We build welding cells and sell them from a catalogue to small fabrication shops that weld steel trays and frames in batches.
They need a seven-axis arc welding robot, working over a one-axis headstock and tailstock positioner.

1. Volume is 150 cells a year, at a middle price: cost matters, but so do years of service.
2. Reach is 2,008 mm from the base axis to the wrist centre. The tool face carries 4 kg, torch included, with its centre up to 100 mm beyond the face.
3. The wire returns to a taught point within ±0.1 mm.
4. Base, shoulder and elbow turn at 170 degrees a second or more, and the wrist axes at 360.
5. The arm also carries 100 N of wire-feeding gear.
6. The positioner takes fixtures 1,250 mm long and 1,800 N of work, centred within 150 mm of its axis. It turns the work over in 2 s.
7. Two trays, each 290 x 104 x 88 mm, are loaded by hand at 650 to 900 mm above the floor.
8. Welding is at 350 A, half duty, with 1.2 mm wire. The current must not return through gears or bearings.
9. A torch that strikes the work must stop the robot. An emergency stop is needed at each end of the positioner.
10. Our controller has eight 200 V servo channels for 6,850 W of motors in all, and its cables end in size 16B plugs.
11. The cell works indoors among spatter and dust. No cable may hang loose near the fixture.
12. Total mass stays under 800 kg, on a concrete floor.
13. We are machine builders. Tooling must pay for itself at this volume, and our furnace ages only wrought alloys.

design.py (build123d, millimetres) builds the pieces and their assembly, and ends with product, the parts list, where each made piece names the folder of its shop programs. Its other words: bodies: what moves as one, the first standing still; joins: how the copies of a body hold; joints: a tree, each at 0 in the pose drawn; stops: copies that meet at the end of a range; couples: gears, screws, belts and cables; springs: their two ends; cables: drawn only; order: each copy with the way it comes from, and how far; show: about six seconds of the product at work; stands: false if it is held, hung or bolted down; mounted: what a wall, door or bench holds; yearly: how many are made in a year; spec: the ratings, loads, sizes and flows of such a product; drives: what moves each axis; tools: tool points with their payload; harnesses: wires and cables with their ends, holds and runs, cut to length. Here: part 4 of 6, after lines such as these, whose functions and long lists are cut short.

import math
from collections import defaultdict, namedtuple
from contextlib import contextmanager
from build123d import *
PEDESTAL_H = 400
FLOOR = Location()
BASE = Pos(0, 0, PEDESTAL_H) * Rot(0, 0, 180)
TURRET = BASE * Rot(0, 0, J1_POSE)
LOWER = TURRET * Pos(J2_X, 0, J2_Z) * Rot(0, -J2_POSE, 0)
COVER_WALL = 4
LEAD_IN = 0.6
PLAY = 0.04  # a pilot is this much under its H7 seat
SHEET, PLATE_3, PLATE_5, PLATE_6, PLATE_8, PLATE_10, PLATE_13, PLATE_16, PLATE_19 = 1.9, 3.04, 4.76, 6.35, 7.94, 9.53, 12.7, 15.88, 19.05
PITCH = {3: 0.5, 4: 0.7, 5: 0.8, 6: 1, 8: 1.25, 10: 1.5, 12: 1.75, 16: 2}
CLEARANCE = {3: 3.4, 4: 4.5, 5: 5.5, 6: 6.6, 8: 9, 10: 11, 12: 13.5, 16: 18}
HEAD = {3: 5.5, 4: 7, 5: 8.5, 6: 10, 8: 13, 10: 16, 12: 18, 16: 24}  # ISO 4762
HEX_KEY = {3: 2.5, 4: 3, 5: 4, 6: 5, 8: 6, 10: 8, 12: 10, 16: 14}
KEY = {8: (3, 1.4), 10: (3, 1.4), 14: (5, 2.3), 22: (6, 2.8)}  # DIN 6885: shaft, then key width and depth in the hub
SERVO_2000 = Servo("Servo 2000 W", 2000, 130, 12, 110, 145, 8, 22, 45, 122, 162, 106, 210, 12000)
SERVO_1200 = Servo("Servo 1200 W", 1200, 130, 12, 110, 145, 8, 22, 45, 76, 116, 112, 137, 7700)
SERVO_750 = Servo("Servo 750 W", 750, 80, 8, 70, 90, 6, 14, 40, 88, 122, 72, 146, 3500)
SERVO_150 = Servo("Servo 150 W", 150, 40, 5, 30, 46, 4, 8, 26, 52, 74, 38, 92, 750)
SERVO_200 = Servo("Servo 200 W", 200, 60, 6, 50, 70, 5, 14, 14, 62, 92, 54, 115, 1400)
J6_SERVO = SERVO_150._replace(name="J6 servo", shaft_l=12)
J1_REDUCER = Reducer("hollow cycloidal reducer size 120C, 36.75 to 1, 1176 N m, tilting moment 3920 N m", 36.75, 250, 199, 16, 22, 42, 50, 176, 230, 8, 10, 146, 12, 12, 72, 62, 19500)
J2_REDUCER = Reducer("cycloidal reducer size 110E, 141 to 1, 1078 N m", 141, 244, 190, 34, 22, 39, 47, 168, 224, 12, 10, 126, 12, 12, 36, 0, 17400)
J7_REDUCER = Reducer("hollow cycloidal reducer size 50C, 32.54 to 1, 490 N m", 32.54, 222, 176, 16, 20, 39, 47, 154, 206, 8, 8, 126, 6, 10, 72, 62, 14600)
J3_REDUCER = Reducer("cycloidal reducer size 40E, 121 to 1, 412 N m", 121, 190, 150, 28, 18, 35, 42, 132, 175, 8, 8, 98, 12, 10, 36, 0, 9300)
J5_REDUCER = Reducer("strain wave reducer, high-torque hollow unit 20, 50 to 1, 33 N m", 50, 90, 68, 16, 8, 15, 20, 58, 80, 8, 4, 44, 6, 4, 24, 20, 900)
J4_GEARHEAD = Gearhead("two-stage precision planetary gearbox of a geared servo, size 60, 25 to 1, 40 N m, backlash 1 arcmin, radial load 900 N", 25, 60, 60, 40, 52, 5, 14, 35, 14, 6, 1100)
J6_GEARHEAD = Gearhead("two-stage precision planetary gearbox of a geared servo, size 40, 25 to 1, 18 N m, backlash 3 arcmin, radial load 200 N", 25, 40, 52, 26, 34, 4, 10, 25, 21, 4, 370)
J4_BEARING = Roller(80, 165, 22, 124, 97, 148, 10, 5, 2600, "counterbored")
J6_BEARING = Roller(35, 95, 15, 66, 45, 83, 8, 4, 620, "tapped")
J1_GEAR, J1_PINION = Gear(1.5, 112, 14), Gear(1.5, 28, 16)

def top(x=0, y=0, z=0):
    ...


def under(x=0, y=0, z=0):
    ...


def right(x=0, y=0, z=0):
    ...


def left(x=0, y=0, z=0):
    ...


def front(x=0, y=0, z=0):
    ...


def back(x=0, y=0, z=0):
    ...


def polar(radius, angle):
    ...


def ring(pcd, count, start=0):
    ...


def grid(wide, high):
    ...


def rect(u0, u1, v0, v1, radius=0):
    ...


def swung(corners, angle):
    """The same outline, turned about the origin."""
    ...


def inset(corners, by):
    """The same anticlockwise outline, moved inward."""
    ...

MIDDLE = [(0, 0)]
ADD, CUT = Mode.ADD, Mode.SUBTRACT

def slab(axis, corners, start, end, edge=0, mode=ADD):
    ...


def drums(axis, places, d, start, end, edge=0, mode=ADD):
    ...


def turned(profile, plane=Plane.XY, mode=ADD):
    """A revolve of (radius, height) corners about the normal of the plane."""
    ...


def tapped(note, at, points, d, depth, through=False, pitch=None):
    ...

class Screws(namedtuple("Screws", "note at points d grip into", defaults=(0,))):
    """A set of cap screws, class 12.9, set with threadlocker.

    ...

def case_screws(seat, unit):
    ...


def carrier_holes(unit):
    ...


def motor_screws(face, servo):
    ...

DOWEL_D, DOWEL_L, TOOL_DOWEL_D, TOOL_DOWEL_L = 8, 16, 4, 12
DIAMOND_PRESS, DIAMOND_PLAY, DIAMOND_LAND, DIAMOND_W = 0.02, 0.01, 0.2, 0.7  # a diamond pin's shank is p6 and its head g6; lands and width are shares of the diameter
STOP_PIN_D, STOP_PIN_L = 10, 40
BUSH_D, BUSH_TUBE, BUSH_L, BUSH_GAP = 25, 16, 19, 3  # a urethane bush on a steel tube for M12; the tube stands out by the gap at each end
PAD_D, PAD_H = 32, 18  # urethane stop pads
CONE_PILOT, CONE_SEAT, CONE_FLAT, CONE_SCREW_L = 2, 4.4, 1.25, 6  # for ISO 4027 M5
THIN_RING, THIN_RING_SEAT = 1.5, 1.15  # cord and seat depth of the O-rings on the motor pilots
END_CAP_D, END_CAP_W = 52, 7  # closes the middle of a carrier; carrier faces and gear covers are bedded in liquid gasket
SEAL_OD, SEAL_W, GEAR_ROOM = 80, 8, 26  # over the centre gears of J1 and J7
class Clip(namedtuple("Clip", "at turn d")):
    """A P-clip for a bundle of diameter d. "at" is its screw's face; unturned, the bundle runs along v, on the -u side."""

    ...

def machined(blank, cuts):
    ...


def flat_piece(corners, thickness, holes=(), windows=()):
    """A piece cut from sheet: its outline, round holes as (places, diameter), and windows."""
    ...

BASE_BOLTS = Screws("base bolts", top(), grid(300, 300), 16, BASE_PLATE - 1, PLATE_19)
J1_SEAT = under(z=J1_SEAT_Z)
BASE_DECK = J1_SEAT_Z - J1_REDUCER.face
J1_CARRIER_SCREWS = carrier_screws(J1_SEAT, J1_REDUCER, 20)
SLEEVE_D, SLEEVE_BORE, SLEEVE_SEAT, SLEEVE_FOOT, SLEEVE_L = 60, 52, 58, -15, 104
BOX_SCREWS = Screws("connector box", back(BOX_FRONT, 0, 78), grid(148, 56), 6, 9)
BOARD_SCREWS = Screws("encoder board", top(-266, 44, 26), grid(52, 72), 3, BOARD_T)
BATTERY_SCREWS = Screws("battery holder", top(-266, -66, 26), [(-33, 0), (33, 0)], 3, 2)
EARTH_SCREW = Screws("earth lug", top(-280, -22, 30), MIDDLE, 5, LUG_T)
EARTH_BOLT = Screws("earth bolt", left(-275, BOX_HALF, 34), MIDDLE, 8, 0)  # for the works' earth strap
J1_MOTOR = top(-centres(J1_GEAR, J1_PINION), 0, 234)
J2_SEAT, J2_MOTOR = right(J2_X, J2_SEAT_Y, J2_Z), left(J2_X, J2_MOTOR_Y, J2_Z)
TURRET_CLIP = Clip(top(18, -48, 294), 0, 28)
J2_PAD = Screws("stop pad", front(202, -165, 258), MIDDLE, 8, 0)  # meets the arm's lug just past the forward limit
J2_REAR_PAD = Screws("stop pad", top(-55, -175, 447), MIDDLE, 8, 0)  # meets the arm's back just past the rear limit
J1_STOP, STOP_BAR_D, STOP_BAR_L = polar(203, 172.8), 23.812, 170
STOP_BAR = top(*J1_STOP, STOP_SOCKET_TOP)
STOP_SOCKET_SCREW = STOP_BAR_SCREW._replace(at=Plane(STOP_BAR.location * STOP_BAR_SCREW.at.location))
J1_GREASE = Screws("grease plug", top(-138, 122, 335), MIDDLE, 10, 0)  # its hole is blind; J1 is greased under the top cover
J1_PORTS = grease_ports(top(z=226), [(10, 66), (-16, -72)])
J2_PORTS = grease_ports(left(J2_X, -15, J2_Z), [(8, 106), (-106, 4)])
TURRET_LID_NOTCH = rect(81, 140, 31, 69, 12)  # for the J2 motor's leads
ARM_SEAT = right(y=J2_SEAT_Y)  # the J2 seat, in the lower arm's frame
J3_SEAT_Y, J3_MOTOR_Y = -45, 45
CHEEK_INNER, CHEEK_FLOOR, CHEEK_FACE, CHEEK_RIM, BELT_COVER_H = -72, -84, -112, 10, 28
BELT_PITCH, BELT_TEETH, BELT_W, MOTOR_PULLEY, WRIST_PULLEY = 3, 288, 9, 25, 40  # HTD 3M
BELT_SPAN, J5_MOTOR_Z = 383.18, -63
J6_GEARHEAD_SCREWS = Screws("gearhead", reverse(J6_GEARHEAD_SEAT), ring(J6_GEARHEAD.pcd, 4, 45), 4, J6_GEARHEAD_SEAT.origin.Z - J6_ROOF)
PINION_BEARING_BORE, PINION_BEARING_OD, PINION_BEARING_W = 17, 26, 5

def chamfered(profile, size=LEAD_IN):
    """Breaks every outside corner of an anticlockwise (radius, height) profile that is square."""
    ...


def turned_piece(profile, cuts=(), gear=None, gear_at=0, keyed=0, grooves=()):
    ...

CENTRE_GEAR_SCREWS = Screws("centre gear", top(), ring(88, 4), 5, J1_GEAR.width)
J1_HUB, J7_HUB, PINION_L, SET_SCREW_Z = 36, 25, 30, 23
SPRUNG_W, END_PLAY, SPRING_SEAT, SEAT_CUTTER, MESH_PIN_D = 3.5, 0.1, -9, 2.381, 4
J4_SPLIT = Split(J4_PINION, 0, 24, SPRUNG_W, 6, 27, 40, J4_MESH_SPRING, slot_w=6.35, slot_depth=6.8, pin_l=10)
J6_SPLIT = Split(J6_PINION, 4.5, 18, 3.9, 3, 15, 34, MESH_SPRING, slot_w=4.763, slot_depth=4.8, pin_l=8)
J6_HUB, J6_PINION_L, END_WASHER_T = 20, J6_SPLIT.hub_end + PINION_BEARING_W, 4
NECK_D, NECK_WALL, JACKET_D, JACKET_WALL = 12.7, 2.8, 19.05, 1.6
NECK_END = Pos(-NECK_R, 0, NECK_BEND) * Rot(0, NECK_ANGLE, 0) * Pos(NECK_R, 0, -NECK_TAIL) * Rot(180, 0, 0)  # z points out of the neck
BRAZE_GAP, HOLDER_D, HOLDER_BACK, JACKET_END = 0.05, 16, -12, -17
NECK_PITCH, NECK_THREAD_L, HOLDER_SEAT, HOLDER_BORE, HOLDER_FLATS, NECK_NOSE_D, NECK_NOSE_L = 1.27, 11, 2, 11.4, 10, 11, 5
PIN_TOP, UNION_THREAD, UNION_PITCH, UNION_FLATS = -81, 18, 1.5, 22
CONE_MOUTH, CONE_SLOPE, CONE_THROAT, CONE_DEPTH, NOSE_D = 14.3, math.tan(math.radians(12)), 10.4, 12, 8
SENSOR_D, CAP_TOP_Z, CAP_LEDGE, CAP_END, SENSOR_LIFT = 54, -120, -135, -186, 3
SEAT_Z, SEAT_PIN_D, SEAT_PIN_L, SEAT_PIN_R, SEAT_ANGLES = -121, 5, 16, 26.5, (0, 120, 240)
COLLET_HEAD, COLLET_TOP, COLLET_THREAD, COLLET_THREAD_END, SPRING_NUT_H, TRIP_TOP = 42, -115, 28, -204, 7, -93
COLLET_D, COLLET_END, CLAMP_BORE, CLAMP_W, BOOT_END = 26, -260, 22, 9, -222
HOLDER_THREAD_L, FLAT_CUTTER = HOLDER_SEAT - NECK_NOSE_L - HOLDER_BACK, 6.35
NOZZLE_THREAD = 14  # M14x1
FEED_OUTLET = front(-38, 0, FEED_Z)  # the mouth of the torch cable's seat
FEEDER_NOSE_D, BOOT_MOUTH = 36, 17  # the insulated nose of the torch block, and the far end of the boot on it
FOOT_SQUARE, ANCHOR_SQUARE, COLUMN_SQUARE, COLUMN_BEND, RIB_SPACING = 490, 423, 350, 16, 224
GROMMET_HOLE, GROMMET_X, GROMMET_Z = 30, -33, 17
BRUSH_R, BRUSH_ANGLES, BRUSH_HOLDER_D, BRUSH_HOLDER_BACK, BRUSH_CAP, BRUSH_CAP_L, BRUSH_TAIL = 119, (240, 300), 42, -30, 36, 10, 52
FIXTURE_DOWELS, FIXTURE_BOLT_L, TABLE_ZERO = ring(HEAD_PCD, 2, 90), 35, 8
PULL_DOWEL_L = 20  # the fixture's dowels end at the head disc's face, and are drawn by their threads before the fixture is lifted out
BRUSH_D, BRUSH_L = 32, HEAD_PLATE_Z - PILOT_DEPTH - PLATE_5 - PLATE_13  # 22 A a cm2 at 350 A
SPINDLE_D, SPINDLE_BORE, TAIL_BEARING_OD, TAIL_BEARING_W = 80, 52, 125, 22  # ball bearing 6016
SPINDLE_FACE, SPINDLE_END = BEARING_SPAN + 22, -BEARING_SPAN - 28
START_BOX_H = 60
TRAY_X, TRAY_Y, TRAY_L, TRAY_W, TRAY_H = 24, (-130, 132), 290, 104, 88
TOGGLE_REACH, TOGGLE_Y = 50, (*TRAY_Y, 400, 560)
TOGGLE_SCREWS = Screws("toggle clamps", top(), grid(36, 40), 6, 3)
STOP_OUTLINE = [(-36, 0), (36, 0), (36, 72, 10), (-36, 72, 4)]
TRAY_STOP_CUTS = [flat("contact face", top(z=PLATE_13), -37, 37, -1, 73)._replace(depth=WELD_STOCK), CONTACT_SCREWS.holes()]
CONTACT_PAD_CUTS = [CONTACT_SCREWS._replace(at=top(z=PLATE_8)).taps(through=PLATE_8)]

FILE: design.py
def tray_stop_blank():
    return flat_piece(STOP_OUTLINE, PLATE_16)


def make_tray_stop():
    return machined(tray_stop_blank(), TRAY_STOP_CUTS)


def contact_pad_blank():
    return flat_piece(rect(-28, 28, -20, 20, 4), PLATE_8)


def make_contact_pad():
    return machined(contact_pad_blank(), CONTACT_PAD_CUTS)


def make_toggle_clamp():
    with BuildPart() as clamp:
        slab("z", rect(-34, 30, -27, 27, 4), 0, TOGGLE_SCREWS.grip)
        slab("y", [(-30, 2), (28, 2), (28, 52, 6), (8, 52, 6), (-4, 24, 8), (-30, 50, 6)], -7, 7)
        drums("x", [(0, 40)], 11, -10, TOGGLE_REACH)
        slab("y", [(-26, 36), (-14, 44), (-34, 92, 4), (-46, 88, 4)], -5, 5)
        drums("z", TOGGLE_SCREWS.points, CLEARANCE[6], 0, 4, mode=CUT)
    return clamp.part


def make_work_tray():
    long, wide = TRAY_L / 2, TRAY_W / 2
    with BuildPart() as tray:
        slab("y", [(-long, TRAY_H), (-long, 0, 22), (long, 0, 22), (long, TRAY_H)], -wide, wide)
        drums("y", [(-80, 40), (90, 40)], 26, -wide - 16, wide + 16)
        slab("y", [(4 - long, TRAY_H), (4 - long, 4, 18), (long - 4, 4, 18), (long - 4, TRAY_H)], 4 - wide, wide - 4, mode=CUT)
        drums("y", [(-80, 40), (90, 40)], 16, -wide - 16, wide + 16, mode=CUT)
    return tray.part


# ---------------------------------------------------------------- bought drive parts
# A servo's flange lies on z = 0 and its shaft points up.
def servo_section(servo):
    half, notch = servo.square / 2, polar(servo.pcd / 2, 45)[0] - HEAD[servo.screw] / 2 - 1
    quarter = [(half, -notch + 2, 2), (half, notch - 2, 2), (notch, notch, 0)]
    return [corner for turn in (0, 90, 180, 270) for corner in swung(quarter, turn)]


def servo_sockets(servo):
    """Planes on the mouths of the power and the encoder socket, with the plugs that they take."""
    half = servo.square / 2
    if servo == J6_SERVO:  # side by side on its end cap, where a finger reaches them with the hood off
        return [(front(half, y, -(servo.brake_l + servo.length) / 2), plug) for y, plug in ((-7, "Micro-Fit 2x3"), (5, "PicoBlade 6"))]
    if servo.square < 80:
        places = [front(half, 0, -(servo.brake_l + other) / 2) for other in (servo.stator_l, servo.length)]
        return list(zip(places, ("M17 7", "M12 8") if servo == SERVO_200 else ("lead", "lead")))
    if servo.square < 100:
        return [(right(half + 8, -18, 10 - servo.stator_l), "Mini-Fit 2x3"), (right(half + 8, -18, 12 - servo.brake_l), "Micro-Fit 2x3")]
    return [(right(half + 10, -18, 4 - servo.stator_l), "M17 7"), (right(half + 10, -18, 12 - servo.brake_l), "M12 8")]


def servo_stator(servo):
    half = servo.square / 2
    with BuildPart() as stator:
        slab("z", rect(-half, half, -half, half, servo.square / 8), -servo.flange, 0)
        slab("z", servo_section(servo), -servo.brake_l, -servo.flange)
        if servo.square > 100:  # the seams of the end bells, and the heads of their tie screws
            for z in (-2 * servo.flange, -servo.stator_l):
                slab("z", rect(-half, half, -half, half), z, z + 1, mode=CUT)
                slab("z", inset(servo_section(servo), 0.8), z, z + 1)
            drums("z", ring(servo.square, 4, 32), HEAD[4], -servo.brake_l - 3, -servo.brake_l, edge=(1, 0))
        drums("z", MIDDLE, servo.pilot - PLAY, 0, servo.flange / 2, edge=(0, 0.5))
        if servo.square >= 80:
            slab("x", rect(-18, 18, 1 - servo.brake_l, 20 - servo.stator_l, 3), half - 2, half + (18 if servo.square > 80 else 15), edge=(0, 2))
        drums("z", ring(servo.pcd, 4, 45), CLEARANCE[servo.screw], -servo.flange, 0, mode=CUT)
        journal, rotor, brake = servo.shaft / 2 + 0.03, servo.square * 0.25 + 0.5, servo.square * 0.36
        turned([(0, 3), (journal, 3), (journal, -servo.flange), (rotor, -servo.flange), (rotor, 6 - servo.stator_l), (journal, 6 - servo.stator_l),
                (journal, -servo.stator_l), (brake, -servo.stator_l), (brake, -servo.brake_l), (0, -servo.brake_l)], mode=CUT)
    return stator.part


def keyed_shaft(d, start, end, key_from):
    wide, deep = KEY[d]
    drums("z", MIDDLE, d - 0.02, start, end, edge=(0, 0.4))
    slab("z", rect(0, d / 2 + deep - 0.3, 0.01 - wide / 2, wide / 2 - 0.01), key_from, end - 1)  # parallel key, DIN 6885


SHAFT_END_THREAD = 14


def servo_rotor(servo):
    with BuildPart() as rotor:
        keyed_shaft(servo.shaft, -servo.brake_l - 6, servo.shaft_l, 0.4 * servo.shaft_l)
        if servo.square >= 80:
            drums("z", MIDDLE, 6, servo.shaft_l - SHAFT_END_THREAD, servo.shaft_l, mode=CUT)
        drums("z", MIDDLE, servo.square * 0.5, 6.5 - servo.stator_l, -servo.flange - 0.5)
    return rotor.part


def servo_brake(servo):
    r, hub = servo.square * 0.36, servo.shaft / 2 + 0.5
    return turned_piece([(hub, 4 - servo.brake_l), (r - 4, 4 - servo.brake_l), (r - 4, -servo.brake_l), (r, -servo.brake_l), (r, -servo.stator_l), (hub, -servo.stator_l)])


def servo_encoder(servo):
    r, start, end, hub = servo.cap / 2, -servo.brake_l, -servo.length, servo.shaft / 2 + 1
    step = [(r, start - 20, 5), (r - 14, start - 20), (r - 15, end, 5)] if start - end > 40 else [(r, end, 4)]
    with BuildPart() as encoder:
        turned([(0, start - 8), (hub, start - 8), (hub, start), (r, start), *step, (0, end)])
        if servo.square < 80:
            half = 12.5 if servo == J6_SERVO else 8
            slab("x", rect(-half, half, end + 3, start - 2), r - 8, servo.square / 2)
    return encoder.part


# A reducer's case flange lies on z = 0 and its carrier looks up.
O_RING = 2.5


def o_ring_bore(unit):
    return unit.spigot + 5


def reducer_case(unit):
    spigot, groove, carrier = (unit.spigot - PLAY) / 2, o_ring_bore(unit) / 2, unit.carrier / 2 + 0.05
    seal = [(groove - 0.3, 0), (groove - 0.3, 2), (groove + 3.2, 2), (groove + 3.2, 0)] if unit.od > 100 else []
    with BuildPart() as case:
        turned([(carrier, -unit.depth), (spigot - 1, -unit.depth), (spigot, 1 - unit.depth), (spigot, 0), *seal, (unit.od / 2, 0), (unit.od / 2, unit.flange),
                (spigot, unit.flange), (spigot, unit.body), (carrier, unit.body), (carrier, unit.body - 4), (carrier + 2, unit.body - 6), (carrier + 2, 6 - unit.depth), (carrier, 4 - unit.depth)])
        drums("z", case_screws(Plane.XY, unit).points, CLEARANCE[unit.screw], 0, unit.flange, mode=CUT)
    return case.part


def reducer_carrier(unit):
    r, shaft = (unit.carrier - PLAY) / 2, unit.shaft / 2 + 0.05
    inner_end = [(shaft, 19.05), (shaft + 3, 19.05), (shaft + 3, 12.95), (shaft, 12.95), (shaft, 12 - unit.depth), (53, 12 - unit.depth), (53, 1 - unit.depth)] if unit.bore > 50 else [(shaft, 1 - unit.depth)]
    with BuildPart() as carrier:
        turned([*inner_end, (r, 1 - unit.depth), (r, 4.1 - unit.depth), (r + 2, 6.1 - unit.depth), (r + 2, unit.body - 6.1), (r, unit.body - 4.1),
                (r, unit.face - LEAD_IN), (r - LEAD_IN, unit.face), (shaft, unit.face)])
        drums("z", carrier_holes(unit), unit.out_screw, unit.face - 2.2 * unit.out_screw, unit.face, mode=CUT)
        if unit.od > 100:
            drums("z", [(unit.out_pcd / 2, 0)], DOWEL_D + 0.02, unit.face - DOWEL_L / 2, unit.face, mode=CUT)
    return carrier.part


PULLEY_L, PULLEY_HUB_L, PULLEY_Y, SHAFT_FLAT = 20.2, 7.5, -90, 0.5


def centre_shaft(unit):
    """Hollow input of J1 and J7, with the flange for the centre gear."""
    r, face = (unit.shaft - PLAY) / 2, -unit.depth - 2
    with BuildPart() as shaft:
        turned([(unit.bore / 2, face - 8), (r, face - 8), (r, face), (52, face), (52, face + 13), (r, face + 13), (r, 13), (r + 3, 13), (r + 3, 19), (r, 19),
                (r, unit.face - 6), (unit.bore / 2, unit.face - 6)])
        drums("z", CENTRE_GEAR_SCREWS.points, 5, face, face + 13, mode=CUT)
    return shaft.part


MOTOR_STANDOFF, INPUT_WEB = J3_MOTOR_Y - J3_SEAT_Y, 20


def input_gear(unit):
    """Input of J2, J3 and the headstock; it is keyed and bolted to the motor shaft."""
    shaft_end, (wide, deep), shaft = SERVO_1200.shaft_l - MOTOR_STANDOFF, KEY[SERVO_1200.shaft], SERVO_1200.shaft / 2
    with BuildPart() as gear:
        turned([(shaft, shaft_end - 34), (unit.shaft / 2, shaft_end - 34), (unit.shaft / 2, unit.body - 6), (7, unit.body - 6), (7, shaft_end + INPUT_WEB),
                (3.3, shaft_end + INPUT_WEB), (3.3, shaft_end), (shaft, shaft_end)])
        slab("z", rect(0, shaft + deep, -wide / 2, wide / 2), shaft_end - 34, shaft_end, mode=CUT)
    return gear.part


def make_wave_generator():
    unit, end = J5_REDUCER, PULLEY_Y - PULLEY_L - CHEEK_INNER
    with BuildPart() as shaft:
        turned(chamfered([(unit.bore / 2, end), (unit.shaft / 2 - 0.01, end), (unit.shaft / 2 - 0.01, unit.face - 2), (unit.bore / 2, unit.face - 2)], 0.4))
        slab("z", rect(-unit.shaft, SHAFT_FLAT + 0.01 - unit.shaft / 2, -6, 6), end, end + PULLEY_L, mode=CUT)  # for the pulley's set screw
    return shaft.part


# A gearhead's front face lies on z = 0 and its shaft points up.
def gearhead_housing(unit, servo):
    half = servo.square / 2
    with BuildPart() as housing:
        drums("z", MIDDLE, unit.d, -unit.length + 5, 0)
        slab("z", rect(-half - 0.5, half + 0.5, -half - 0.5, half + 0.5, 4), -unit.length, 12 - unit.length)
        drums("z", MIDDLE, unit.pilot - PLAY, 0, 3, edge=(0, 0.5))
        drums("z", MIDDLE, unit.shaft + 6.1, -unit.length, 3, mode=CUT)
        drums("z", MIDDLE, servo.pilot, -unit.length, 3.5 - unit.length, mode=CUT)
        drums("z", ring(unit.pcd, 4, 45), unit.screw, -10, 0, mode=CUT)
        drums("z", ring(servo.pcd, 4, 45), servo.screw, -unit.length, 12 - unit.length, mode=CUT)
    return housing.part


def gearhead_output(unit, servo):
    with BuildPart() as shaft:
        drums("z", MIDDLE, unit.shaft + 6, servo.shaft_l + 2 - unit.length, unit.shaft_l - unit.keyed_l)
        keyed_shaft(unit.shaft, 0, unit.shaft_l - 0.2, unit.shaft_l - unit.keyed_l)
        drums("z", MIDDLE, unit.end_screw, unit.shaft_l - SHAFT_END_THREAD, unit.shaft_l, mode=CUT)
    return shaft.part

def gearhead_input(unit, servo):
    low, high = 5 - unit.length, servo.shaft_l + 1.9 - unit.length
    return turned_piece(rect(servo.shaft / 2, unit.shaft / 2 + 3, low, high), keyed=servo.shaft)


def roller_ring(unit, outer):
    mid, track, edge = unit.width / 2, unit.pitch / 2 + (0.05 if outer else -0.05), (unit.od - PLAY if outer else unit.bore) / 2
    holes = ring(unit.outer_pcd, unit.screws, 180 / unit.screws) if outer else ring(unit.inner_pcd, unit.screws)
    sink = unit.screw + 0.5
    with BuildPart() as race:
        turned([(edge, 0), (track, 0), (track, mid - 3), (track + 3, mid), (track, mid + 3), (track, unit.width), (edge, unit.width)])
        if outer or unit.inner == "counterbored":
            drums("z", holes, CLEARANCE[unit.screw], 0, unit.width, mode=CUT)
            drums("z", holes, HEAD[unit.screw] + 1, *((unit.width - sink, unit.width) if outer else (0, sink)), mode=CUT)
        else:
            drums("z", holes, unit.screw, 0, unit.width, mode=CUT)
    return race.part


def ball_ring(outer):
    track, edge = 51.25 + (0.03 if outer else -0.03), (TAIL_BEARING_OD if outer else SPINDLE_D) / 2
    return turned_piece([(edge, 0, 1), (track, 0), (track, 7), (track + 4, 11), (track, 15), (track, TAIL_BEARING_W), (edge, TAIL_BEARING_W, 1)])


def pinion_bearing_ring(outer):
    track, edge = 10 + (0.03 if outer else -0.03), (PINION_BEARING_OD if outer else PINION_BEARING_BORE) / 2
    return turned_piece([(edge, 0, 0.2), (track, 0), (track, PINION_BEARING_W), (edge, PINION_BEARING_W, 0.2)])


def lip_seal(shaft, od, wide):
    r, room = shaft / 2, (od - shaft) / 2
    shape = [(0.9, 0), (1, 0.1), (1, 1), (0.75, 1), (0.75, 0.28), (0.35, 0.28), (0.35, 0.9), (0.2, 0.9), (0, 0.7), (0.18, 0.28), (0.18, 0)]
    return turned_piece([(r + a * room, b * wide) for a, b in shape])


def pitch_radius(count):
    return count * BELT_PITCH / (2 * math.pi)


def timing_pulley(count, bore):
    r = pitch_radius(count) - 0.38
    with BuildPart() as pulley:
        turned([(bore / 2, 0), (bore / 2 + 5, 0), (bore / 2 + 5, PULLEY_HUB_L), (r + 2, PULLEY_HUB_L), (r + 2, 8.7), (r, 8.7), (r, 19), (r + 2, 19), (r + 2, PULLEY_L), (bore / 2, PULLEY_L)])
        drums("z", ring(2 * r - 0.5, count), 2.1, 8.7, 19, mode=CUT)
        drums("x", [(0, PULLEY_HUB_L / 2)], 4, -bore / 2 - 6, 0, mode=CUT)
        if bore in KEY:
            wide, deep = KEY[bore]
            slab("z", rect(0, bore / 2 + deep, -wide / 2, wide / 2), 0, PULLEY_L, mode=CUT)
    return pulley.part


BELT_LEAN = math.asin((pitch_radius(MOTOR_PULLEY) - pitch_radius(WRIST_PULLEY)) / BELT_SPAN)


def belt_point(along, out):
    """Clockwise round the belt from the top of the motor pulley, and this far outside the pitch line."""
    r1, r2, run = pitch_radius(MOTOR_PULLEY), pitch_radius(WRIST_PULLEY), BELT_SPAN * math.cos(BELT_LEAN)
    for x, r, start, sweep_angle in ((0, r1, math.pi / 2 - BELT_LEAN, 0), (BELT_SPAN, r2, math.pi / 2 - BELT_LEAN, math.pi - 2 * BELT_LEAN), (0, r1, BELT_LEAN - math.pi / 2, 2 * math.pi)):
        if along < r * sweep_angle + run:
            angle, beyond = start - min(along / r, sweep_angle), max(along - r * sweep_angle, 0)
            return x + (r + out) * math.cos(angle) + beyond * math.sin(angle), (r + out) * math.sin(angle) - beyond * math.cos(angle)
        along -= r * sweep_angle + run


def make_timing_belt():
    tooth = [(-0.9, -0.38), (-0.4, -1.4), (0.4, -1.4), (0.9, -0.38)]
    inside = [belt_point((k + 0.5) * BELT_PITCH + along, out) for k in range(BELT_TEETH) for along, out in tooth]
    (x1, y1), (x2, y2) = belt_point(0, 0.8), belt_point(BELT_SPAN * math.cos(BELT_LEAN), 0.8)
    with BuildPart() as belt:
        with BuildLine() as smooth:
            Line((x1, y1), (x2, y2))
            ThreePointArc((x2, y2), (BELT_SPAN + pitch_radius(WRIST_PULLEY) + 0.8, 0), (x2, -y2))
            Line((x2, -y2), (x1, -y1))
            ThreePointArc((x1, -y1), (-pitch_radius(MOTOR_PULLEY) - 0.8, 0), (x1, y1))
        extrude(Face(smooth.wire(), [Wire.make_polygon(inside)]), amount=BELT_W, dir=(0, 0, 1), clean=False)
    return belt.part


# ---------------------------------------------------------------- bought small parts
def cap_screw(d, length, head=None, high=None):
    with BuildPart() as bolt:
        r, head_r, high = d / 2, (head or HEAD[d]) / 2, high or d
        turned([(0, -length), (r - 0.6 * PITCH[d], -length), (r, 0.6 * PITCH[d] - length), (r, 0), (head_r, 0), (head_r, 0.9 * high), (head_r - 0.1 * high, high), (0, high)])
        with BuildSketch(top(z=high)):
            RegularPolygon(HEX_KEY[d] / 2, 6, major_radius=False)
        extrude(amount=-0.55 * high, mode=CUT)
    return bolt.part


def hexagon_bolt(d, length):
    with BuildPart() as bolt:
        with BuildSketch():
            RegularPolygon(HEAD[d] / 2, 6, major_radius=False)
        extrude(amount=0.625 * d)
        drums("z", MIDDLE, d, -length, 0)
    return bolt.part


SET_SCREW_L = 5


def headless_screw(d, length, point=0):
    """Its tip is flat, or a 90 degree cone that ends at the diameter "point"."""
    tip_r = point / 2 or 0.4 * d
    with BuildPart() as grub:
        turned([(0, -length), (tip_r, -length), (d / 2, d / 2 - tip_r - length), (d / 2, 0), (0, 0)])
        with BuildSketch():
            RegularPolygon(d / 4, 6, major_radius=False)
        extrude(amount=-d / 2, mode=CUT)
    return grub.part


def make_set_screw():
    return headless_screw(4, SET_SCREW_L)


def make_port_plug():
    return headless_screw(8, 8)


def washer(bore, od, thick):
    return turned_piece(rect(bore / 2, od / 2, 0, thick))


def rod(d, start, end):
    return turned_piece(chamfered([(0, start), (d / 2, start), (d / 2, end), (0, end)]))


def diamond_pin(d, length):
    """Its head is relieved along x, toward the pilot or round dowel that centres the joint, and gives only the angle"""
    head, land = d - DIAMOND_PLAY, DIAMOND_LAND * d / 2
    with BuildPart() as pin:
        add(rod(head, 0, length / 2))
        slab("z", [(side * u, side * v) for side in (1, -1) for u, v in ((land, -head / 2), (DIAMOND_W * d / 2, 0), (land, head / 2))], 0, length / 2, mode=Mode.INTERSECT)
        add(rod(d + DIAMOND_PRESS, length / 2, length))
    return pin.part


def make_pull_dowel():
    return machined(rod(DOWEL_D + 0.015, 0, PULL_DOWEL_L), [tapped("puller", top(z=PULL_DOWEL_L), MIDDLE, 5, 8)])  # m6


def o_ring(bore, cord):
    with BuildPart() as seal:
        Torus((bore + cord) / 2, cord / 2)
    return seal.part


def make_end_cap():
    r = END_CAP_D / 2
    return turned_piece([(r - 2, 0), (r, 0), (r, END_CAP_W - 1), (r - 1, END_CAP_W), (0, END_CAP_W), (0, END_CAP_W - 2), (r - 2, END_CAP_W - 2)])


def make_grommet():
    r = GROMMET_HOLE / 2
    return turned_piece([(r - 4, -2), (r + 2, -2), (r + 2, 0), (r, 0), (r, COVER_WALL), (r + 2, COVER_WALL), (r + 2, COVER_WALL + 2), (r - 4, COVER_WALL + 2)])


def make_edge_guard():
    with BuildPart() as guard:
        for start, end, grown in ((-1.5, 0.1, 4), (0.1, SHEET - 0.1, 0), (SHEET - 0.1, SHEET + 1.5, 4)):
            slab("z", inset(TURRET_LID_NOTCH, -grown), start, end)
        slab("z", inset(TURRET_LID_NOTCH, 2), -2, 4, mode=CUT)
        slab("z", rect(108, 150, 0, 100), -2, 4, mode=CUT)
    return guard.part


def p_clip(d):
    clip = Clip(Plane.XY, 0, d)
    wide, centre = 7.5 if d > 12 else 5, [(-clip.offset, d / 2 + 1.5)]
    with BuildPart() as band:
        drums("y", centre, d + 3, -wide, wide)
        slab("z", [(-clip.offset, -wide), (wide, -wide, wide - 1), (wide, wide, wide - 1), (-clip.offset, wide)], 0, clip.screws.grip)
        drums("y", centre, d, -wide, wide, mode=CUT)
        drums("z", MIDDLE, CLEARANCE[clip.screws.d], 0, clip.screws.grip, mode=CUT)
    return band.part


def make_stop_pad():
    return turned_piece([(0, -10), (4, -10), (4, 0), (PAD_D / 2, 0), (PAD_D / 2 - 1, PAD_H, 4), (0, PAD_H)])


def make_urethane_bush():
    return turned_piece(rect((BUSH_TUBE + PLAY) / 2, BUSH_D / 2, BUSH_GAP, BUSH_L - BUSH_GAP, 0.5))


def make_eye_bolt():
    with BuildPart() as bolt:
        turned([(0, -27), (8, -27), (8, 0), (17.5, 0), (17.5, 6), (5, 13), (0, 13)])
        with Locations(Location((0, 0, 33), (90, 0, 0))):
            Torus(24.5, 7)
    return bolt.part


def floor_anchor(plate):
    with BuildPart() as anchor:
        drums("z", MIDDLE, 14, -plate, 30, edge=(0, 1))
        drums("z", MIDDLE, 28, 0, 2.5)
        with BuildSketch(top(z=2.5)):
            RegularPolygon(10.5, 6, major_radius=False)
        extrude(amount=12)
    return anchor.part


def make_pedestal_anchor():
    return floor_anchor(PLATE_16)


def make_frame_anchor():
    return floor_anchor(PLATE_13)


def make_grease_plug():
    return cap_screw(10, 8, head=16, high=7)


# ---------------------------------------------------------------- pieces
CREAM, DARK, BLACK, OLIVE = "#ece8d4 paint", "#2c2e33 paint", "#17181c paint", "#7d7848 zinc"
IRON, CAST_AL, AL, AL_SHEET, STEEL, SHEET_STEEL = "cast iron", "aluminium A356", "aluminium 6061-T6", "aluminium 5052-H32", "mild steel S235", "steel DC01"
GEAR_STEEL, ALLOY_STEEL, BRASS, ACETAL = "case-hardening steel 16MnCr5", "alloy steel 42CrMo4", "brass C360", "acetal (POM)"
# The six A356 links go out to a heat treater for T6 between casting and machining, as the shop ages only wrought alloys
MADE = [
    (IRON, CREAM, "Base, Headstock housing"),
    ("ductile iron", CREAM, "Lower arm"),
    (CAST_AL, CREAM, "Connector box, Turret, Twist arm, Elbow housing, Forearm tube, Wrist fork, Belt cover, Swing body"),
    (SHEET_STEEL, CREAM, "Turret top cover, Turret side cover, Belly cover, Cheek cover, Hub cover, Connector plate, Rear cover, Brush cover"),
    (AL_SHEET, CREAM, "Elbow side cover, Swing cover, Feeder bracket"),
    (AL_SHEET, "#4a4a55 paint", "Torch lid"),
    (AL, CREAM, "J4 gear cover, J6 gear cover"),
    (CAST_AL, CREAM, "Battery hood, Harness hood, J7 motor hood, Valve box, Return box"),
    (CAST_AL, "#3a3a44 paint", "Torch body"),
    ("PA12", CREAM, "J6 motor hood, Chin plug"),
    ("PA12", "grey plastic", "Torch guide, Guide flange"),
    (GEAR_STEEL, "steel", "J1 centre gear, J7 centre gear, J1 pinion, J7 pinion, J4 pinion, J6 pinion"),
    (ALLOY_STEEL, "blackened steel", "J4 gear, Tool flange, Sensor cap, J4 sprung half, J6 sprung half, J1 stop bar"),
    ("steel C45", "steel", "Cable sleeve, Tailstock spindle"),
    (ACETAL, "black plastic", "J5 liner, Cable guard"),
    ("phenolic laminate", "black plastic", "Torch mount, Collet insulator, Faceplate insulator"),
    ("phenolic laminate", "#8a5a34 plastic", "Neck insulator, Neck bush"),
    (BRASS, "brass", "Power pin, Cable nipple, Neck collet, Tip holder"),
    ("copper", "copper", "Torch neck, Crimp sleeve, Collector ring, Contact pad"),
    ("stainless steel 304", "stainless steel", "Neck jacket"),
    ("spring steel", "steel", "Sensor spring, Trip spring, Mesh spring, J4 mesh spring"),
    ("FR4", "green", "Encoder board"),
    (STEEL, "zinc steel", "J5 motor plate, Index plate"),
    (STEEL, OLIVE, "Front plate, Head faceplate, Tail faceplate, Bearing cartridge"),
    (STEEL, CREAM, "Tailstock foot, Tailstock column, Tailstock cap, Tailstock gusset, Cartridge pad"),
    (STEEL, DARK, "Pedestal foot, Pedestal shell, Pedestal rib, Pedestal top, Frame rail, Rail cap, Cross member, Frame post, Frame foot, Middle foot, Deck plate, Post cap, "
                  "Head disc, Tail disc, Fixture beam, Fixture table, Fixture stop, Tray stop")]
PIECES = {name: {"folder": name.lower().replace(" ", "_"), "material": material, "finish": finish} for material, finish, names in MADE for name in names.split(", ")}


def thread(d, plane, points, depth, male=False, pitch=None):
    return [{"male": male, "d": d, "pitch": pitch or PITCH[d], "from": plane.from_local_coords((u, v, 0)), "to": plane.from_local_coords((u, v, -depth))} for u, v in points]


def buy(name, sold_as, finish, grams, material="steel", **more):
    PIECES[name] = {"bought": sold_as, "finish": finish, "material": material, "grams": round(grams, 1), **more}


for servo in (SERVO_2000, SERVO_1200, SERVO_750, SERVO_200, SERVO_150, J6_SERVO):
    sold_as = f"AC servo motor 200 V {servo.watts} W, {servo.square} mm flange, with shaft seal, 24 V holding brake and absolute encoder"
    sold_as += ", sold with its gearhead" * (servo in (SERVO_200, J6_SERVO))
    buy(f"{servo.name} stator", sold_as, BLACK, 0.6 * servo.grams)
    buy(f"{servo.name} rotor", sold_as, "steel", 0.22 * servo.grams, threads=thread(6, top(z=servo.shaft_l), MIDDLE * (servo.square >= 80), SHAFT_END_THREAD))
    buy(f"{servo.name} brake", sold_as, "zinc steel", 0.14 * servo.grams)
    buy(f"{servo.name} encoder", sold_as, "#23252d plastic", 0.04 * servo.grams, "aluminium")
for axis, unit in (("J1", J1_REDUCER), ("J2", J2_REDUCER), ("J7", J7_REDUCER), ("J3", J3_REDUCER), ("J5", J5_REDUCER)):
    buy(f"{axis} reducer case", unit.name, CREAM, 0.35 * unit.grams)
    buy(f"{axis} reducer carrier", unit.name, "steel", 0.59 * unit.grams, threads=thread(unit.out_screw, top(z=unit.face), carrier_holes(unit), 2.2 * unit.out_screw))
    buy(f"{axis} reducer input", unit.name, "blackened steel", 0.06 * unit.grams, threads=thread(5, under(z=-unit.depth - 2), CENTRE_GEAR_SCREWS.points * (unit.bore > 50), 13))
    if unit.od > 100:
        PIECES[f"{axis} O-ring"] = {"bought": f"ORING {o_ring_bore(unit)}x{O_RING}"}
for axis, unit, servo, bearing in (("J4", J4_GEARHEAD, SERVO_200, J4_BEARING), ("J6", J6_GEARHEAD, SERVO_150, J6_BEARING)):
    buy(f"{axis} gearhead", unit.name, "aluminium", 0.88 * unit.grams,
        threads=thread(unit.screw, top(), ring(unit.pcd, 4, 45), 10) + thread(servo.screw, under(z=-unit.length), ring(servo.pcd, 4, 45), 12))
    buy(f"{axis} gearhead output", unit.name, "steel", 0.095 * unit.grams, threads=thread(unit.end_screw, top(z=unit.shaft_l), MIDDLE, SHAFT_END_THREAD))
    buy(f"{axis} gearhead input", unit.name, "steel", 12)
    for side, share in (("outer", 0.6), ("inner", 0.4)):
        buy(f"{axis} bearing {side} ring", f"bolted crossed roller bearing {bearing.bore} x {bearing.od} x {bearing.width}, inner ring {bearing.inner}, sealed", "steel", share * bearing.grams, "bearing steel")
PIECES["J6 bearing inner ring"]["threads"] = thread(J6_BEARING.screw, top(z=J6_BEARING.width), ring(J6_BEARING.inner_pcd, J6_BEARING.screws), J6_BEARING.width)
for side, share in (("outer", 0.55), ("inner", 0.45)):
    buy(f"Spindle bearing {side} ring", "deep groove ball bearing 6016-2RS, 80 x 125 x 22", "blackened steel", 850 * share, "bearing steel")
for name, size, grams in (("Sleeve seal", "60 x 80 x 8", 39), ("J4 seal", "110 x 130 x 12", 90), ("J6 seal", "70 x 80 x 5", 12)):
    buy(name, f"rotary shaft seal {size}, type A, nbr", "black rubber", grams, "rubber")
for name, count, bore, grams in (("Motor pulley", MOTOR_PULLEY, SERVO_150.shaft, 15), ("Wrist pulley", WRIST_PULLEY, J5_REDUCER.shaft, 32)):
    buy(name, f"timing pulley HTD 3M, {count} teeth, 9 mm belt, bore {bore}", "aluminium", grams, "aluminium 6061", threads=thread(4, back(-bore / 2 - 5, 0, PULLEY_HUB_L / 2), MIDDLE, 5))
buy("Timing belt", f"timing belt round-tooth 3 mm, 9 wide, endless, {BELT_PITCH * BELT_TEETH} long, {BELT_TEETH} teeth", "black rubber", 17, "rubber", flexible=True)
buy("Wire feeder", "four-roll welding wire feeder with 24 V 60 W gear motor, on an insulated foot, with insulated 350 A torch block for current and gas, M12 supply socket, and M8 socket for the shock sensor", BLACK, 3400, "aluminium",
    threads=thread(UNION_THREAD, FEED_OUTLET, MIDDLE, 11, True, UNION_PITCH))
buy("Union nut", "union nut DIN3870 12L, M18x1.5, brass", "brass", 24, "brass", threads=thread(UNION_THREAD, under(z=-8), MIDDLE, 11, False, UNION_PITCH))
buy("Neck sleeving", "braided glass-fibre insulating sleeving 12.7 x 1.5, heat-cleaned, 650 C", "white fabric", 16, "fabric", flexible=True)
buy("Neck clamp", f"single-bolt band clip {CLAMP_BORE} x {CLAMP_W}, stainless, with M4 bolt and nut", "stainless steel", 18, "stainless steel 304")
buy("Cone screw", f"cone-point set screw M5x{CONE_SCREW_L}, DIN 914", "blackened steel", 0.6, threads=thread(5, top(), MIDDLE, CONE_SCREW_L, True))
buy("Seat pin", f"hardened dowel pin {SEAT_PIN_D} m6 x {SEAT_PIN_L}, steel, ISO 8734", "steel", 2.4)
buy("Spring nut", "slotted round nut DIN70852 M28x1.5", "blackened steel", 38, threads=thread(COLLET_THREAD, top(z=SPRING_NUT_H), MIDDLE, SPRING_NUT_H, False, 1.5))
buy("Sensor boot", f"silicone rubber dust boot {SENSOR_D} x {COLLET_D} x 44", "#3a3a44 rubber", 20, "silicone")
buy("Feeder boot", f"silicone rubber insulating boot for welding cable ends, {FEEDER_NOSE_D} x {BOOT_MOUTH} x 95", "black rubber", 22, "silicone")
buy("Sensor switch", "subminiature microswitch with leaf lever and XA socket, normally closed, 30 V 0.1 A", "black plastic", 3, "plastic")
buy("Lid plug", "rectangular rubber blanking plug 14 x 40 for 2 mm sheet", "#3a3a44 rubber", 5, "rubber")
buy("Socket cap", "spare panel socket M12 with screwed dust cap", "black plastic", 30, "plastic", threads=thread(12, top(), MIDDLE, 10, True))
buy("Gas valve", "solenoid gas valve 24 V 5 W, normally shut, for 6 mm hose, with M8 socket", "brass", 220, "brass")
buy("Contact tip", "MIG contact tip M6 for 1.2 mm wire", "copper", 14, "copper", threads=thread(6, top(z=44), MIDDLE, 8, True))
NOZZLE = "screw-on MIG gas nozzle 350 A, nickel-plated copper, with swaged-in insulator"
buy("Nozzle insulator", NOZZLE, "#8a5a34 plastic", 2.5, "phenolic laminate", threads=thread(NOZZLE_THREAD, top(z=21), MIDDLE, 13, False, 1))
buy("Gas nozzle", NOZZLE, "nickel", 53, "copper")
buy("Wire liner", "steel spiral neck liner for 1.2 mm welding wire, with collar", "steel", 25, flexible=True)
buy("Battery pack", "lithium thionyl chloride battery pack 3.6 V, two AA cells with fuse, in a holder", "#3050a0 plastic", 45, "plastic")
buy("Panel socket", "heavy-duty panel socket size 16B with four modular inserts and earth contact, keyed", "#6c7078 paint", 280, "aluminium")
buy("Welding socket", "insulated welding cable panel socket 50-70, 400 A, with nut", "black plastic", 120, "brass", threads=thread(20, top(), MIDDLE, 18, True, 1.5))
buy("Welding socket nut", "panel nut M20x1.5", "brass", 14, "brass", threads=thread(20, top(z=6), MIDDLE, 6, False, 1.5))
buy("Gas inlet", "bulkhead push-in fitting M14x1 for 6 mm hose", "nickel", 22, "brass", threads=thread(14, top(), MIDDLE, 18, True, 1))
buy("Gas inlet nut", "panel nut M14x1", "nickel", 3.3, "brass", threads=thread(14, top(z=4), MIDDLE, 4, False, 1))
buy("Stop pad", "urethane stop buffer 32 x 18 with M8 stud", "#c9a23c plastic", 24, "steel", threads=thread(8, top(), MIDDLE, 10, True))
for name, finish, grams, material in (("Urethane bush", "#c9a23c plastic", 4.5, "rubber"), ("Bush tube", "zinc steel", 13, "steel")):
    buy(name, f"urethane bush {BUSH_D} x {BUSH_L - 2 * BUSH_GAP}, 90 Shore A, bonded on a steel tube 12.2 x {BUSH_TUBE} x {BUSH_L}", finish, grams, material)
buy("Grease plug", "screw plug M10 with collar and hexagon socket", "zinc steel", 8, threads=thread(10, top(), MIDDLE, 8, True))
buy("Port plug", "headless screw plug M8 with hexagon socket and sealing coat", "blackened steel", 2.7, threads=thread(8, top(), MIDDLE, 8, True))
buy("End cap", f"end cap seal {END_CAP_D} x {END_CAP_W}, nbr", "black rubber", 14, "rubber")
buy("Grommet", f"rubber grommet for a {GROMMET_HOLE} mm hole, {COVER_WALL} mm panel", "black rubber", 4, "rubber", flexible=True)
buy("Edge guard", "clip-on rubber edge guard for 2 mm sheet", "black rubber", 2, "rubber")
buy("Eye bolt", "eye bolt DIN580 M16, 700 kg, steel C15E, zinc-plated", "zinc steel", 280, threads=thread(16, top(), MIDDLE, 27, True))
buy("Brush holder", f"insulated, flanged cartridge holder for a {BRUSH_D} mm earthing brush", "black plastic", 90, "brass",
    threads=thread(BRUSH_CAP, under(z=BRUSH_HOLDER_BACK), MIDDLE, BRUSH_CAP_L + 3, False, 1.5))
buy("Return brush", f"copper-graphite earthing brush {BRUSH_D} mm, 200 A, with spring and M36x1.5 terminal cap", "copper", 260, "brass",
    threads=thread(BRUSH_CAP, under(z=BRUSH_HOLDER_BACK), MIDDLE, BRUSH_CAP_L, True, 1.5))
buy("Return terminal", "insulated feed-through terminal 400 A with M10 stud and nuts", "brass", 130, "brass", threads=thread(20, top(), MIDDLE, 20, True, 1.5))
buy("Lock nut", "bearing lock nut M80x2, 105 x 15, with locking insert", OLIVE, 400, threads=thread(SPINDLE_D, top(z=15), MIDDLE, 15, False, 2))
buy("Toggle clamp", "push toggle clamp, 1 kN, flanged foot, with adjustable spindle and insulating tip", "zinc steel", 300)
buy("Bolt sleeve", "insulating sleeve with collar for M10, glass-epoxy G10", "#b8b060 plastic", 2, "plastic")
buy("Shim pack", "pack of slotted stainless levelling shims for M16, 0.05 to 1 mm each", "stainless steel", 25, "stainless steel 304")
buy("Pedestal anchor", "wedge anchor bolt M14x150 with nut and washer", "zinc steel", 90)
buy("Frame anchor", "wedge anchor bolt M14x100 with nut and washer", "zinc steel", 85)
buy("Work tray", "steel tray with pipe bosses, tacked for welding", "#4b5262 paint", 2900, prop=True)
buy("Low screw M4", f"low-head socket cap screw DIN6912 M4x{J6_GEARHEAD_SCREWS.length}, class 10.9", "blackened steel", 1.6, threads=thread(4, top(), MIDDLE, J6_GEARHEAD_SCREWS.length, True))
for name, d, length, grams in (("Diamond pin", DOWEL_D, DOWEL_L, 4.8), ("Small diamond pin", TOOL_DOWEL_D, TOOL_DOWEL_L, 0.9)):
    buy(name, f"hardened and ground diamond dowel pin without shoulder, {d} x {length}, shank p6, head g6", "steel", grams)
buy("Pull dowel", f"hardened dowel pin {DOWEL_D} m6 x {PULL_DOWEL_L} with M5 pulling thread and air flat, ISO 8735", "steel", 6.4)
buy("Large washer M6", f"hardened shaft end washer 6.4 x 30 x {END_WASHER_T}", "blackened steel", 21)
for name, finish, grams in (("Start box", CREAM, 650), ("Stop button", "#d8302a plastic", 50), ("Start button", "#e8505a plastic", 25), ("Hold button", "black plastic", 25), ("Box gland", "black plastic", 15)):
    buy(name, "start box 24 V with emergency stop (2 NC), start and hold buttons", finish, grams, "plastic")
for name, standard in (("Dowel", f"ISO2338 {DOWEL_D}x{DOWEL_L}"), ("Set screw", f"ISO4026 M4x{SET_SCREW_L}"), ("Nut M16", "ISO4032 M16"), ("Washer M16", "ISO7089 M16"),
                       ("Fixture bolt", f"ISO4017 M12x{FIXTURE_BOLT_L}"), ("Earth bolt", "ISO4017 M8x12"), ("Washer M10", "ISO7089 M10"), ("Stop pin", f"ISO2338 {STOP_PIN_D}x{STOP_PIN_L}"),
                       ("Tool dowel", f"ISO2338 {TOOL_DOWEL_D}x{TOOL_DOWEL_L}"), ("Mesh pin", f"ISO2338 {MESH_PIN_D}x{J6_SPLIT.pin_l}"), ("J4 mesh pin", f"ISO2338 {MESH_PIN_D}x{J4_SPLIT.pin_l}"),
                       ("Pinion bearing inner ring", "BEARING 6803"), ("Pinion bearing outer ring", "BEARING 6803")):
    PIECES[name] = {"bought": standard}
PIECES["Tip holder"]["threads"] = thread(NOZZLE_THREAD, top(z=22), MIDDLE, 16, True, 1) + thread(6, top(z=44), MIDDLE, 10) + thread(NECK_D, under(z=HOLDER_BACK), MIDDLE, HOLDER_THREAD_L + 2 * NECK_PITCH, False, NECK_PITCH)
PIECES["Torch neck"].update(set=True, threads=thread(NECK_D, Plane(NECK_END).offset(HOLDER_SEAT - NECK_NOSE_L), MIDDLE, NECK_THREAD_L, True, NECK_PITCH))
PIECES["Neck jacket"].update(set=True)
PIECES["Power pin"]["threads"] = thread(UNION_THREAD, top(z=PIN_TOP), MIDDLE, 11, True, UNION_PITCH)
PIECES["Neck collet"]["threads"] = thread(COLLET_THREAD, under(z=COLLET_THREAD_END), MIDDLE, 30, True, 1.5)
PIECES["Nose O-ring"] = {"bought": f"ORING {NOSE_D}x{THIN_RING}"}
PIECES["Tailstock spindle"]["threads"] = thread(SPINDLE_D, under(z=SPINDLE_END), MIDDLE, 30, True, 2)

# ---------------------------------------------------------------- places, bodies and order of assembly
PLACES, BODIES, JOINS, SPRINGS, STEPS = defaultdict(list), defaultdict(list, ground=[]), [], [], [[]]
UP, DOWN, LEFT, RIGHT, FORWARD, BACKWARD = (0, 0, 1), (0, 0, -1), (0, 1, 0), (0, -1, 0), (1, 0, 0), (-1, 0, 0)
FLIP = Rot(180, 0, 0)


def point(frame, *local):
    return [round(v, 3) for v in (frame * Pos(*local)).position]


def heading(frame, local):
    return [round(v, 6) for v in (frame * Pos(*local)).position - frame.position]


def copy_of(piece, body, place):
    PLACES[piece].append(place)
    BODIES[body].append(f"{piece}-{len(PLACES[piece])}")
    return BODIES[body][-1]


def spring_of(piece, spring, body, place):
    """A coil spring, seated at both ends."""
    name = copy_of(piece, body, place)
    SPRINGS.append({"copy": name, "from": [body, point(place, 0, 0, 0)], "to": [body, point(place, 0, 0, spring.fitted)]})
    return name


def step(copies, frame, way, travel, further=()):
    """One step of the order; "further" are the moves, counted outward, of what can't come in a straight line."""
    moves = [heading(frame, move) for move in (Vector(way) * travel, *further)]
    way_in = {"path": moves} if further else {"from": heading(frame, way), "travel": travel}
    STEPS[-1].append({"put": list(copies), **(way_in if STEPS[-1] else {})})
    return copies


def put(piece, body, place, travel=40, way=UP, join=None, to=()):
    """Fits one copy, which comes along its own z unless another way is named."""
    name, = step([copy_of(piece, body, place)], place, way, travel)
    JOINS.extend([name, other, join] for other in to)
    return name


def screw(body, frame, screws, piece=None, further=()):
    if not piece:
        piece = f"Screw M{screws.d}x{screws.length}"
        PIECES[piece] = {"bought": f"ISO4762 M{screws.d}x{screws.length}", "finish": "zinc steel" if screws.d == 16 else "blackened steel"}
    seat = frame * screws.at.offset(screws.grip).location
    return step([copy_of(piece, body, seat * Pos(*at)) for at in screws.points], seat, UP, screws.length + 3, further)


def lid(piece, body, frame, screws, travel=30):
    name = put(piece, body, frame * screws.at.location, travel)
    screw(body, frame, screws)
    return name


def clip(body, frame, holder):
    buy(f"P-clip {holder.d}", f"P-clip {holder.d} mm, rubber-lined steel, M{holder.screws.d}", "zinc steel", 0.7 * holder.d)
    name = put(f"P-clip {holder.d}", body, frame * holder.place, 20 if holder is not TURRET_CLIP else 100)
    screw(body, frame, holder.screws)
    return {"by": name, "at": point(frame * holder.place, -holder.offset, 0, holder.d / 2 + 1.5), "along": heading(frame * holder.place, LEFT)}


@contextmanager
def group(name, frame, way, travel, further=()):
    """What is fitted inside is built aside, and then comes as one."""
    STEPS.append([])
    yield
    steps = STEPS.pop()
    STEPS[-1].append({"group": name, "steps": steps})
    step(["@" + name], frame, way, travel, further)


def fit_servo(servo, body, rotor_body, place, spin=0):
    parts = [copy_of(f"{servo.name} {part}", body, place) for part in ("stator", "brake", "encoder")]
    rotor = copy_of(f"{servo.name} rotor", rotor_body, place * Rot(0, 0, spin))
    step([*parts, rotor], place, DOWN, servo.shaft_l + 10)
    return Motor(servo, place, parts[0], rotor, parts[2])


def fit_reducer(axis, case_body, carrier_body, input_body, place, travel=70):
    parts = [copy_of(f"{axis} reducer {part}", body, place) for part, body in (("case", case_body), ("carrier", carrier_body), ("input", input_body))]
    return step(parts, place, UP, travel)


def fit_o_ring(axis, body, seat):
    put(f"{axis} O-ring", body, seat * Pos(0, 0, 1), 20)


def fit_thin_ring(bore, body, face):
    PIECES[f"O-ring {bore}"] = {"bought": f"ORING {bore}x{THIN_RING}"}
    put(f"O-ring {bore}", body, face * Pos(0, 0, -THIN_RING_SEAT / 2), 60)


def fit_plugs(body, frame, ports):
    face = frame * ports.at.location
    step([copy_of("Port plug", body, face * Pos(*at, -1)) for at in ports.points], face, UP, 15)


def fit_end_cap(body, carrier_face, link):
    put("End cap", body, carrier_face * Pos(0, 0, 1), 20, DOWN, "press", [link])


def fit_dowel(body, seat, unit, link):
    put("Diamond pin", body, seat * Pos(unit.out_pcd / 2, 0, unit.face - DOWEL_L / 2), 20, DOWN, "press", [link])


def fit_sleeve(body, deck, link):
    with group(f"{body} sleeve", deck, UP, 80):
        sleeve = put("Cable sleeve", body, deck, join="press", to=[link])
        for mouth in (Pos(0, 0, SLEEVE_L), Pos(0, 0, SLEEVE_FOOT) * FLIP):
            put("Cable guard", body, deck * mouth, 20, UP, "snap", [sleeve])


def fit_bush(body, place):
    parts = step([copy_of(piece, body, place) for piece in ("Urethane bush", "Bush tube")], place, UP, 25)
    JOINS.append([*parts, "glue"])  # bonded by the bush's maker
    return parts[0]


def fit_stop(body, frame, screws):
    fit_bush(body, frame * screws.at.location)
    screw(body, frame, screws)


def fit_under(piece, thick, body, frame, screws):
    """Lays a washer or collar on each seat, and gives the screws with their longer grip."""
    seat = frame * screws.at.offset(screws.grip).location
    step([copy_of(piece, body, seat * Pos(*at)) for at in screws.points], seat, UP, 30)
    return screws._replace(grip=screws.grip + thick)


def hollow_drive(axis, unit, housing, body, carrier_body, frame, seat):
    """Seal, centre gear and reducer of J1 or J7, from below into their housing."""
    at = frame * seat.location
    put("Sleeve seal", body, at * Pos(0, 0, -unit.depth - GEAR_ROOM - SEAL_W), 70, UP, "press", [housing])
    fit_o_ring(axis, body, at)
    with group(f"{axis} reducer", at, UP, 60):
        fit_reducer(axis, body, carrier_body, f"{axis} gear", at)
        lid(f"{axis} centre gear", f"{axis} gear", at * Pos(0, 0, -unit.depth - 2) * FLIP, CENTRE_GEAR_SCREWS)
    screw(body, frame, case_screws(seat, unit))


def geared_servo(axis, servo, pinion, body, frame, face, reach, sockets):
    place, spin = frame * Plane(face.origin, sockets, DOWN).location, 180 / pinion.teeth
    with group(f"{axis} motor", frame, UP, 220):
        motor = fit_servo(servo, body, f"{axis} rotor", place, spin)
        fit_thin_ring(servo.pilot, body, place * Pos(0, 0, THIN_RING_SEAT))
        at = place * Rot(0, 0, spin) * Pos(0, 0, reach) * FLIP
        put(f"{axis} pinion", f"{axis} rotor", at, 40, DOWN)
        put("Set screw", f"{axis} rotor", at * back(0.01 - servo.shaft / 2 - SET_SCREW_L, 0, SET_SCREW_Z).location, 12)
    screw(body, frame, motor_screws(face, servo))
    return motor

def inline_drive(axis, unit, servo, body, carrier_body, rotor_body, frame, seat, face, sockets):
    """Reducer and motor of J2, J3 or the headstock, from the two sides of their housing."""
    at, place = frame * seat.location, Plane(face.origin, sockets, RIGHT)
    fit_o_ring(axis, body, at)
    fit_reducer(axis, body, carrier_body, rotor_body, at, 100)
    screw(body, frame, case_screws(seat, unit))
    fit_thin_ring(servo.pilot, body, frame * face.location)
    motor = fit_servo(servo, body, rotor_body, frame * place.location, math.degrees(math.atan2(seat.x_dir.dot(place.y_dir), seat.x_dir.dot(place.x_dir))))
    screw(body, frame, motor_screws(face, servo))
    screw(rotor_body, frame, Screws("input gear", seat.offset(servo.shaft_l - MOTOR_STANDOFF), MIDDLE, 6, INPUT_WEB))
    return motor


def wrist_drive(axis, unit, servo, split, body, frame, screws, sockets, mesh, screw_piece=None, spring_piece="Mesh spring", pin_piece="Mesh pin"):
    """Geared servo and split pinion of J4 or J6; mesh is the angle at which the gear lies from the pinion."""
    place, spindle = frame * Plane(screws.at.origin, sockets, screws.at.z_dir).location, f"{axis} pinion"
    shaft = frame * screws.at.location * Rot(0, 0, mesh + 180 / split.gear.teeth - split.lead / 2)
    with group(f"{axis} motor", place, DOWN, 200):
        parts = [copy_of(f"{axis} gearhead", body, place), copy_of(f"{axis} gearhead output", spindle, shaft), copy_of(f"{axis} gearhead input", f"{axis} rotor", place)]
        step(parts, place, UP, 0)
        motor = fit_servo(servo, body, f"{axis} rotor", place * Pos(0, 0, -unit.length))
        screw(body, place, motor_screws(under(z=-unit.length), servo))
    screw(body, frame, screws, screw_piece)
    shoulder = shaft * Pos(0, 0, unit.shaft_l - unit.keyed_l)
    face = shoulder * Pos(0, 0, split.face) * Rot(0, 0, split.lead)
    with group(f"{axis} split pinion", shaft, UP, 40):
        put(f"{axis} pinion", spindle, shoulder, join="glue", to=[parts[1]])  # retaining compound takes up the key's play
        step([spring_of(spring_piece, split.spring, spindle, face * Rot(0, 0, angle) * left(split.spring_r, SPRING_SEAT, -split.slot_depth / 2).location) for angle in split.angles], face, UP, 15)
        with group(f"{axis} pinned half", face, UP, 20):
            half = put(f"{axis} sprung half", spindle, face)
            for at in split.pins:
                put(pin_piece, spindle, face * Pos(*at, SPRUNG_W - split.pin_l), 10, DOWN, "press", [half])
    return motor, shoulder


def cable_fitting(name, body, mouth, travel, further=()):
    """One end of the torch cable."""
    with group(name, mouth, UP, travel, further):
        nipple = put("Cable nipple", body, mouth)
        put("Nose O-ring", body, mouth * Pos(0, 0, THIN_RING - CONE_DEPTH), 10, DOWN)
        put("Union nut", body, mouth, 60)
        put("Crimp sleeve", body, mouth, 40, UP, "crimp", [nipple])
    return nipple


def start_box(place, screws):
    parts = [("Start box", Pos()), ("Stop button", Pos(50, 0, START_BOX_H)), ("Start button", Pos(-48, 0, START_BOX_H)), ("Hold button", Pos(-8, 0, START_BOX_H)), ("Box gland", back(-74, 0, 28).location)]
    names = step([copy_of(piece, "ground", place * at) for piece, at in parts], place, UP, 30)
    screw("ground", place, screws._replace(at=top()))
    return names


Motor = namedtuple("Motor", "servo place stator rotor encoder")
# Dowels (m6 in H7), lip seals and end caps are pressed in by the oversize that they are sold with, and drawn at their nominal size

# pedestal; all welds are MIG fillets
foot = put("Pedestal foot", "ground", FLOOR)
shells = [put("Pedestal shell", "ground", Pos(0, 0, PLATE_16) * Rot(0, 0, turn), 60, RIGHT, "weld", [foot]) for turn in (0, 180)]
JOINS.append([*shells, "weld"])
for turn in (0, 90, 180, 270):
    for side in (-1, 1):
        place = Rot(0, 0, turn) * right(COLUMN_SQUARE / 2, (side * RIB_SPACING + PLATE_10) / 2, PLATE_16).location
        put("Pedestal rib", "ground", place, 90, FORWARD, "weld", [foot, shells[place.position.Y > 0]])
put("Pedestal top", "ground", Pos(0, 0, PEDESTAL_H - PLATE_19), 40, UP, "weld", shells)
step([copy_of("Pedestal anchor", "ground", Pos(x, y, PLATE_16)) for x, y in grid(ANCHOR_SQUARE, ANCHOR_SQUARE)], FLOOR, UP, 30)

# J1
with group("base unit", FLOOR, UP, 60):
    put("Base", "ground", BASE)
    fit_sleeve("ground", BASE * Pos(0, 0, BASE_DECK), "Base-1")
    fit_dowel("ground", BASE * J1_SEAT.location, J1_REDUCER, "Base-1")
    with group("turret unit", FLOOR, UP, 130):
        put("Turret", "turret", TURRET)
        put("J1 stop bar", "turret", TURRET * STOP_BAR.location, STOP_BAR_L, DOWN)
        screw("turret", TURRET, STOP_SOCKET_SCREW)
        for ports in (J1_PORTS, J2_PORTS):
            fit_plugs("turret", TURRET, ports)
        hollow_drive("J1", J1_REDUCER, "Turret-1", "turret", "ground", TURRET, J1_SEAT)
        PLACES["J1 reducer carrier"] = [BASE * J1_SEAT.location]
    screw("ground", BASE, J1_CARRIER_SCREWS)
for x, y in BASE_BOLTS.points:
    step([copy_of("Washer M16", "ground", BASE * Pos(x, y, BASE_BOLTS.grip))], BASE, UP, 10, [(x, y, 0)])
    screw("ground", BASE, BASE_BOLTS._replace(points=[(x, y)], grip=BASE_BOLTS.grip + 3), further=[(x, y, 0)])
M1 = geared_servo("J1", SERVO_1200, J1_PINION, "turret", TURRET, J1_MOTOR, 45, FORWARD)
for pad in (J2_PAD, J2_REAR_PAD):
    put("Stop pad", "turret", TURRET * pad.at.location, 20)
put("Grease plug", "turret", TURRET * J1_GREASE.at.location, 20)
with group("connector box", BASE, BACKWARD, 60):
    put("Connector box", "ground", BASE)
    for piece, screws in (("Encoder board", BOARD_SCREWS), ("Battery pack", BATTERY_SCREWS)):
        put(piece, "ground", BASE * screws.at.location, 130)
        screw("ground", BASE, screws, further=[(0, 0, 120)])
    BASE_EARTH, = screw("ground", BASE, EARTH_SCREW, further=[(0, 0, 120)])
    screw("ground", BASE, EARTH_BOLT, "Earth bolt")
screw("ground", BASE, BOX_SCREWS)

# J2
M2 = inline_drive("J2", J2_REDUCER, SERVO_2000, "turret", "lower arm", "J2 rotor", TURRET, J2_SEAT, J2_MOTOR, DOWN)
PLACES["J2 reducer carrier"] = [LOWER * ARM_SEAT.location]
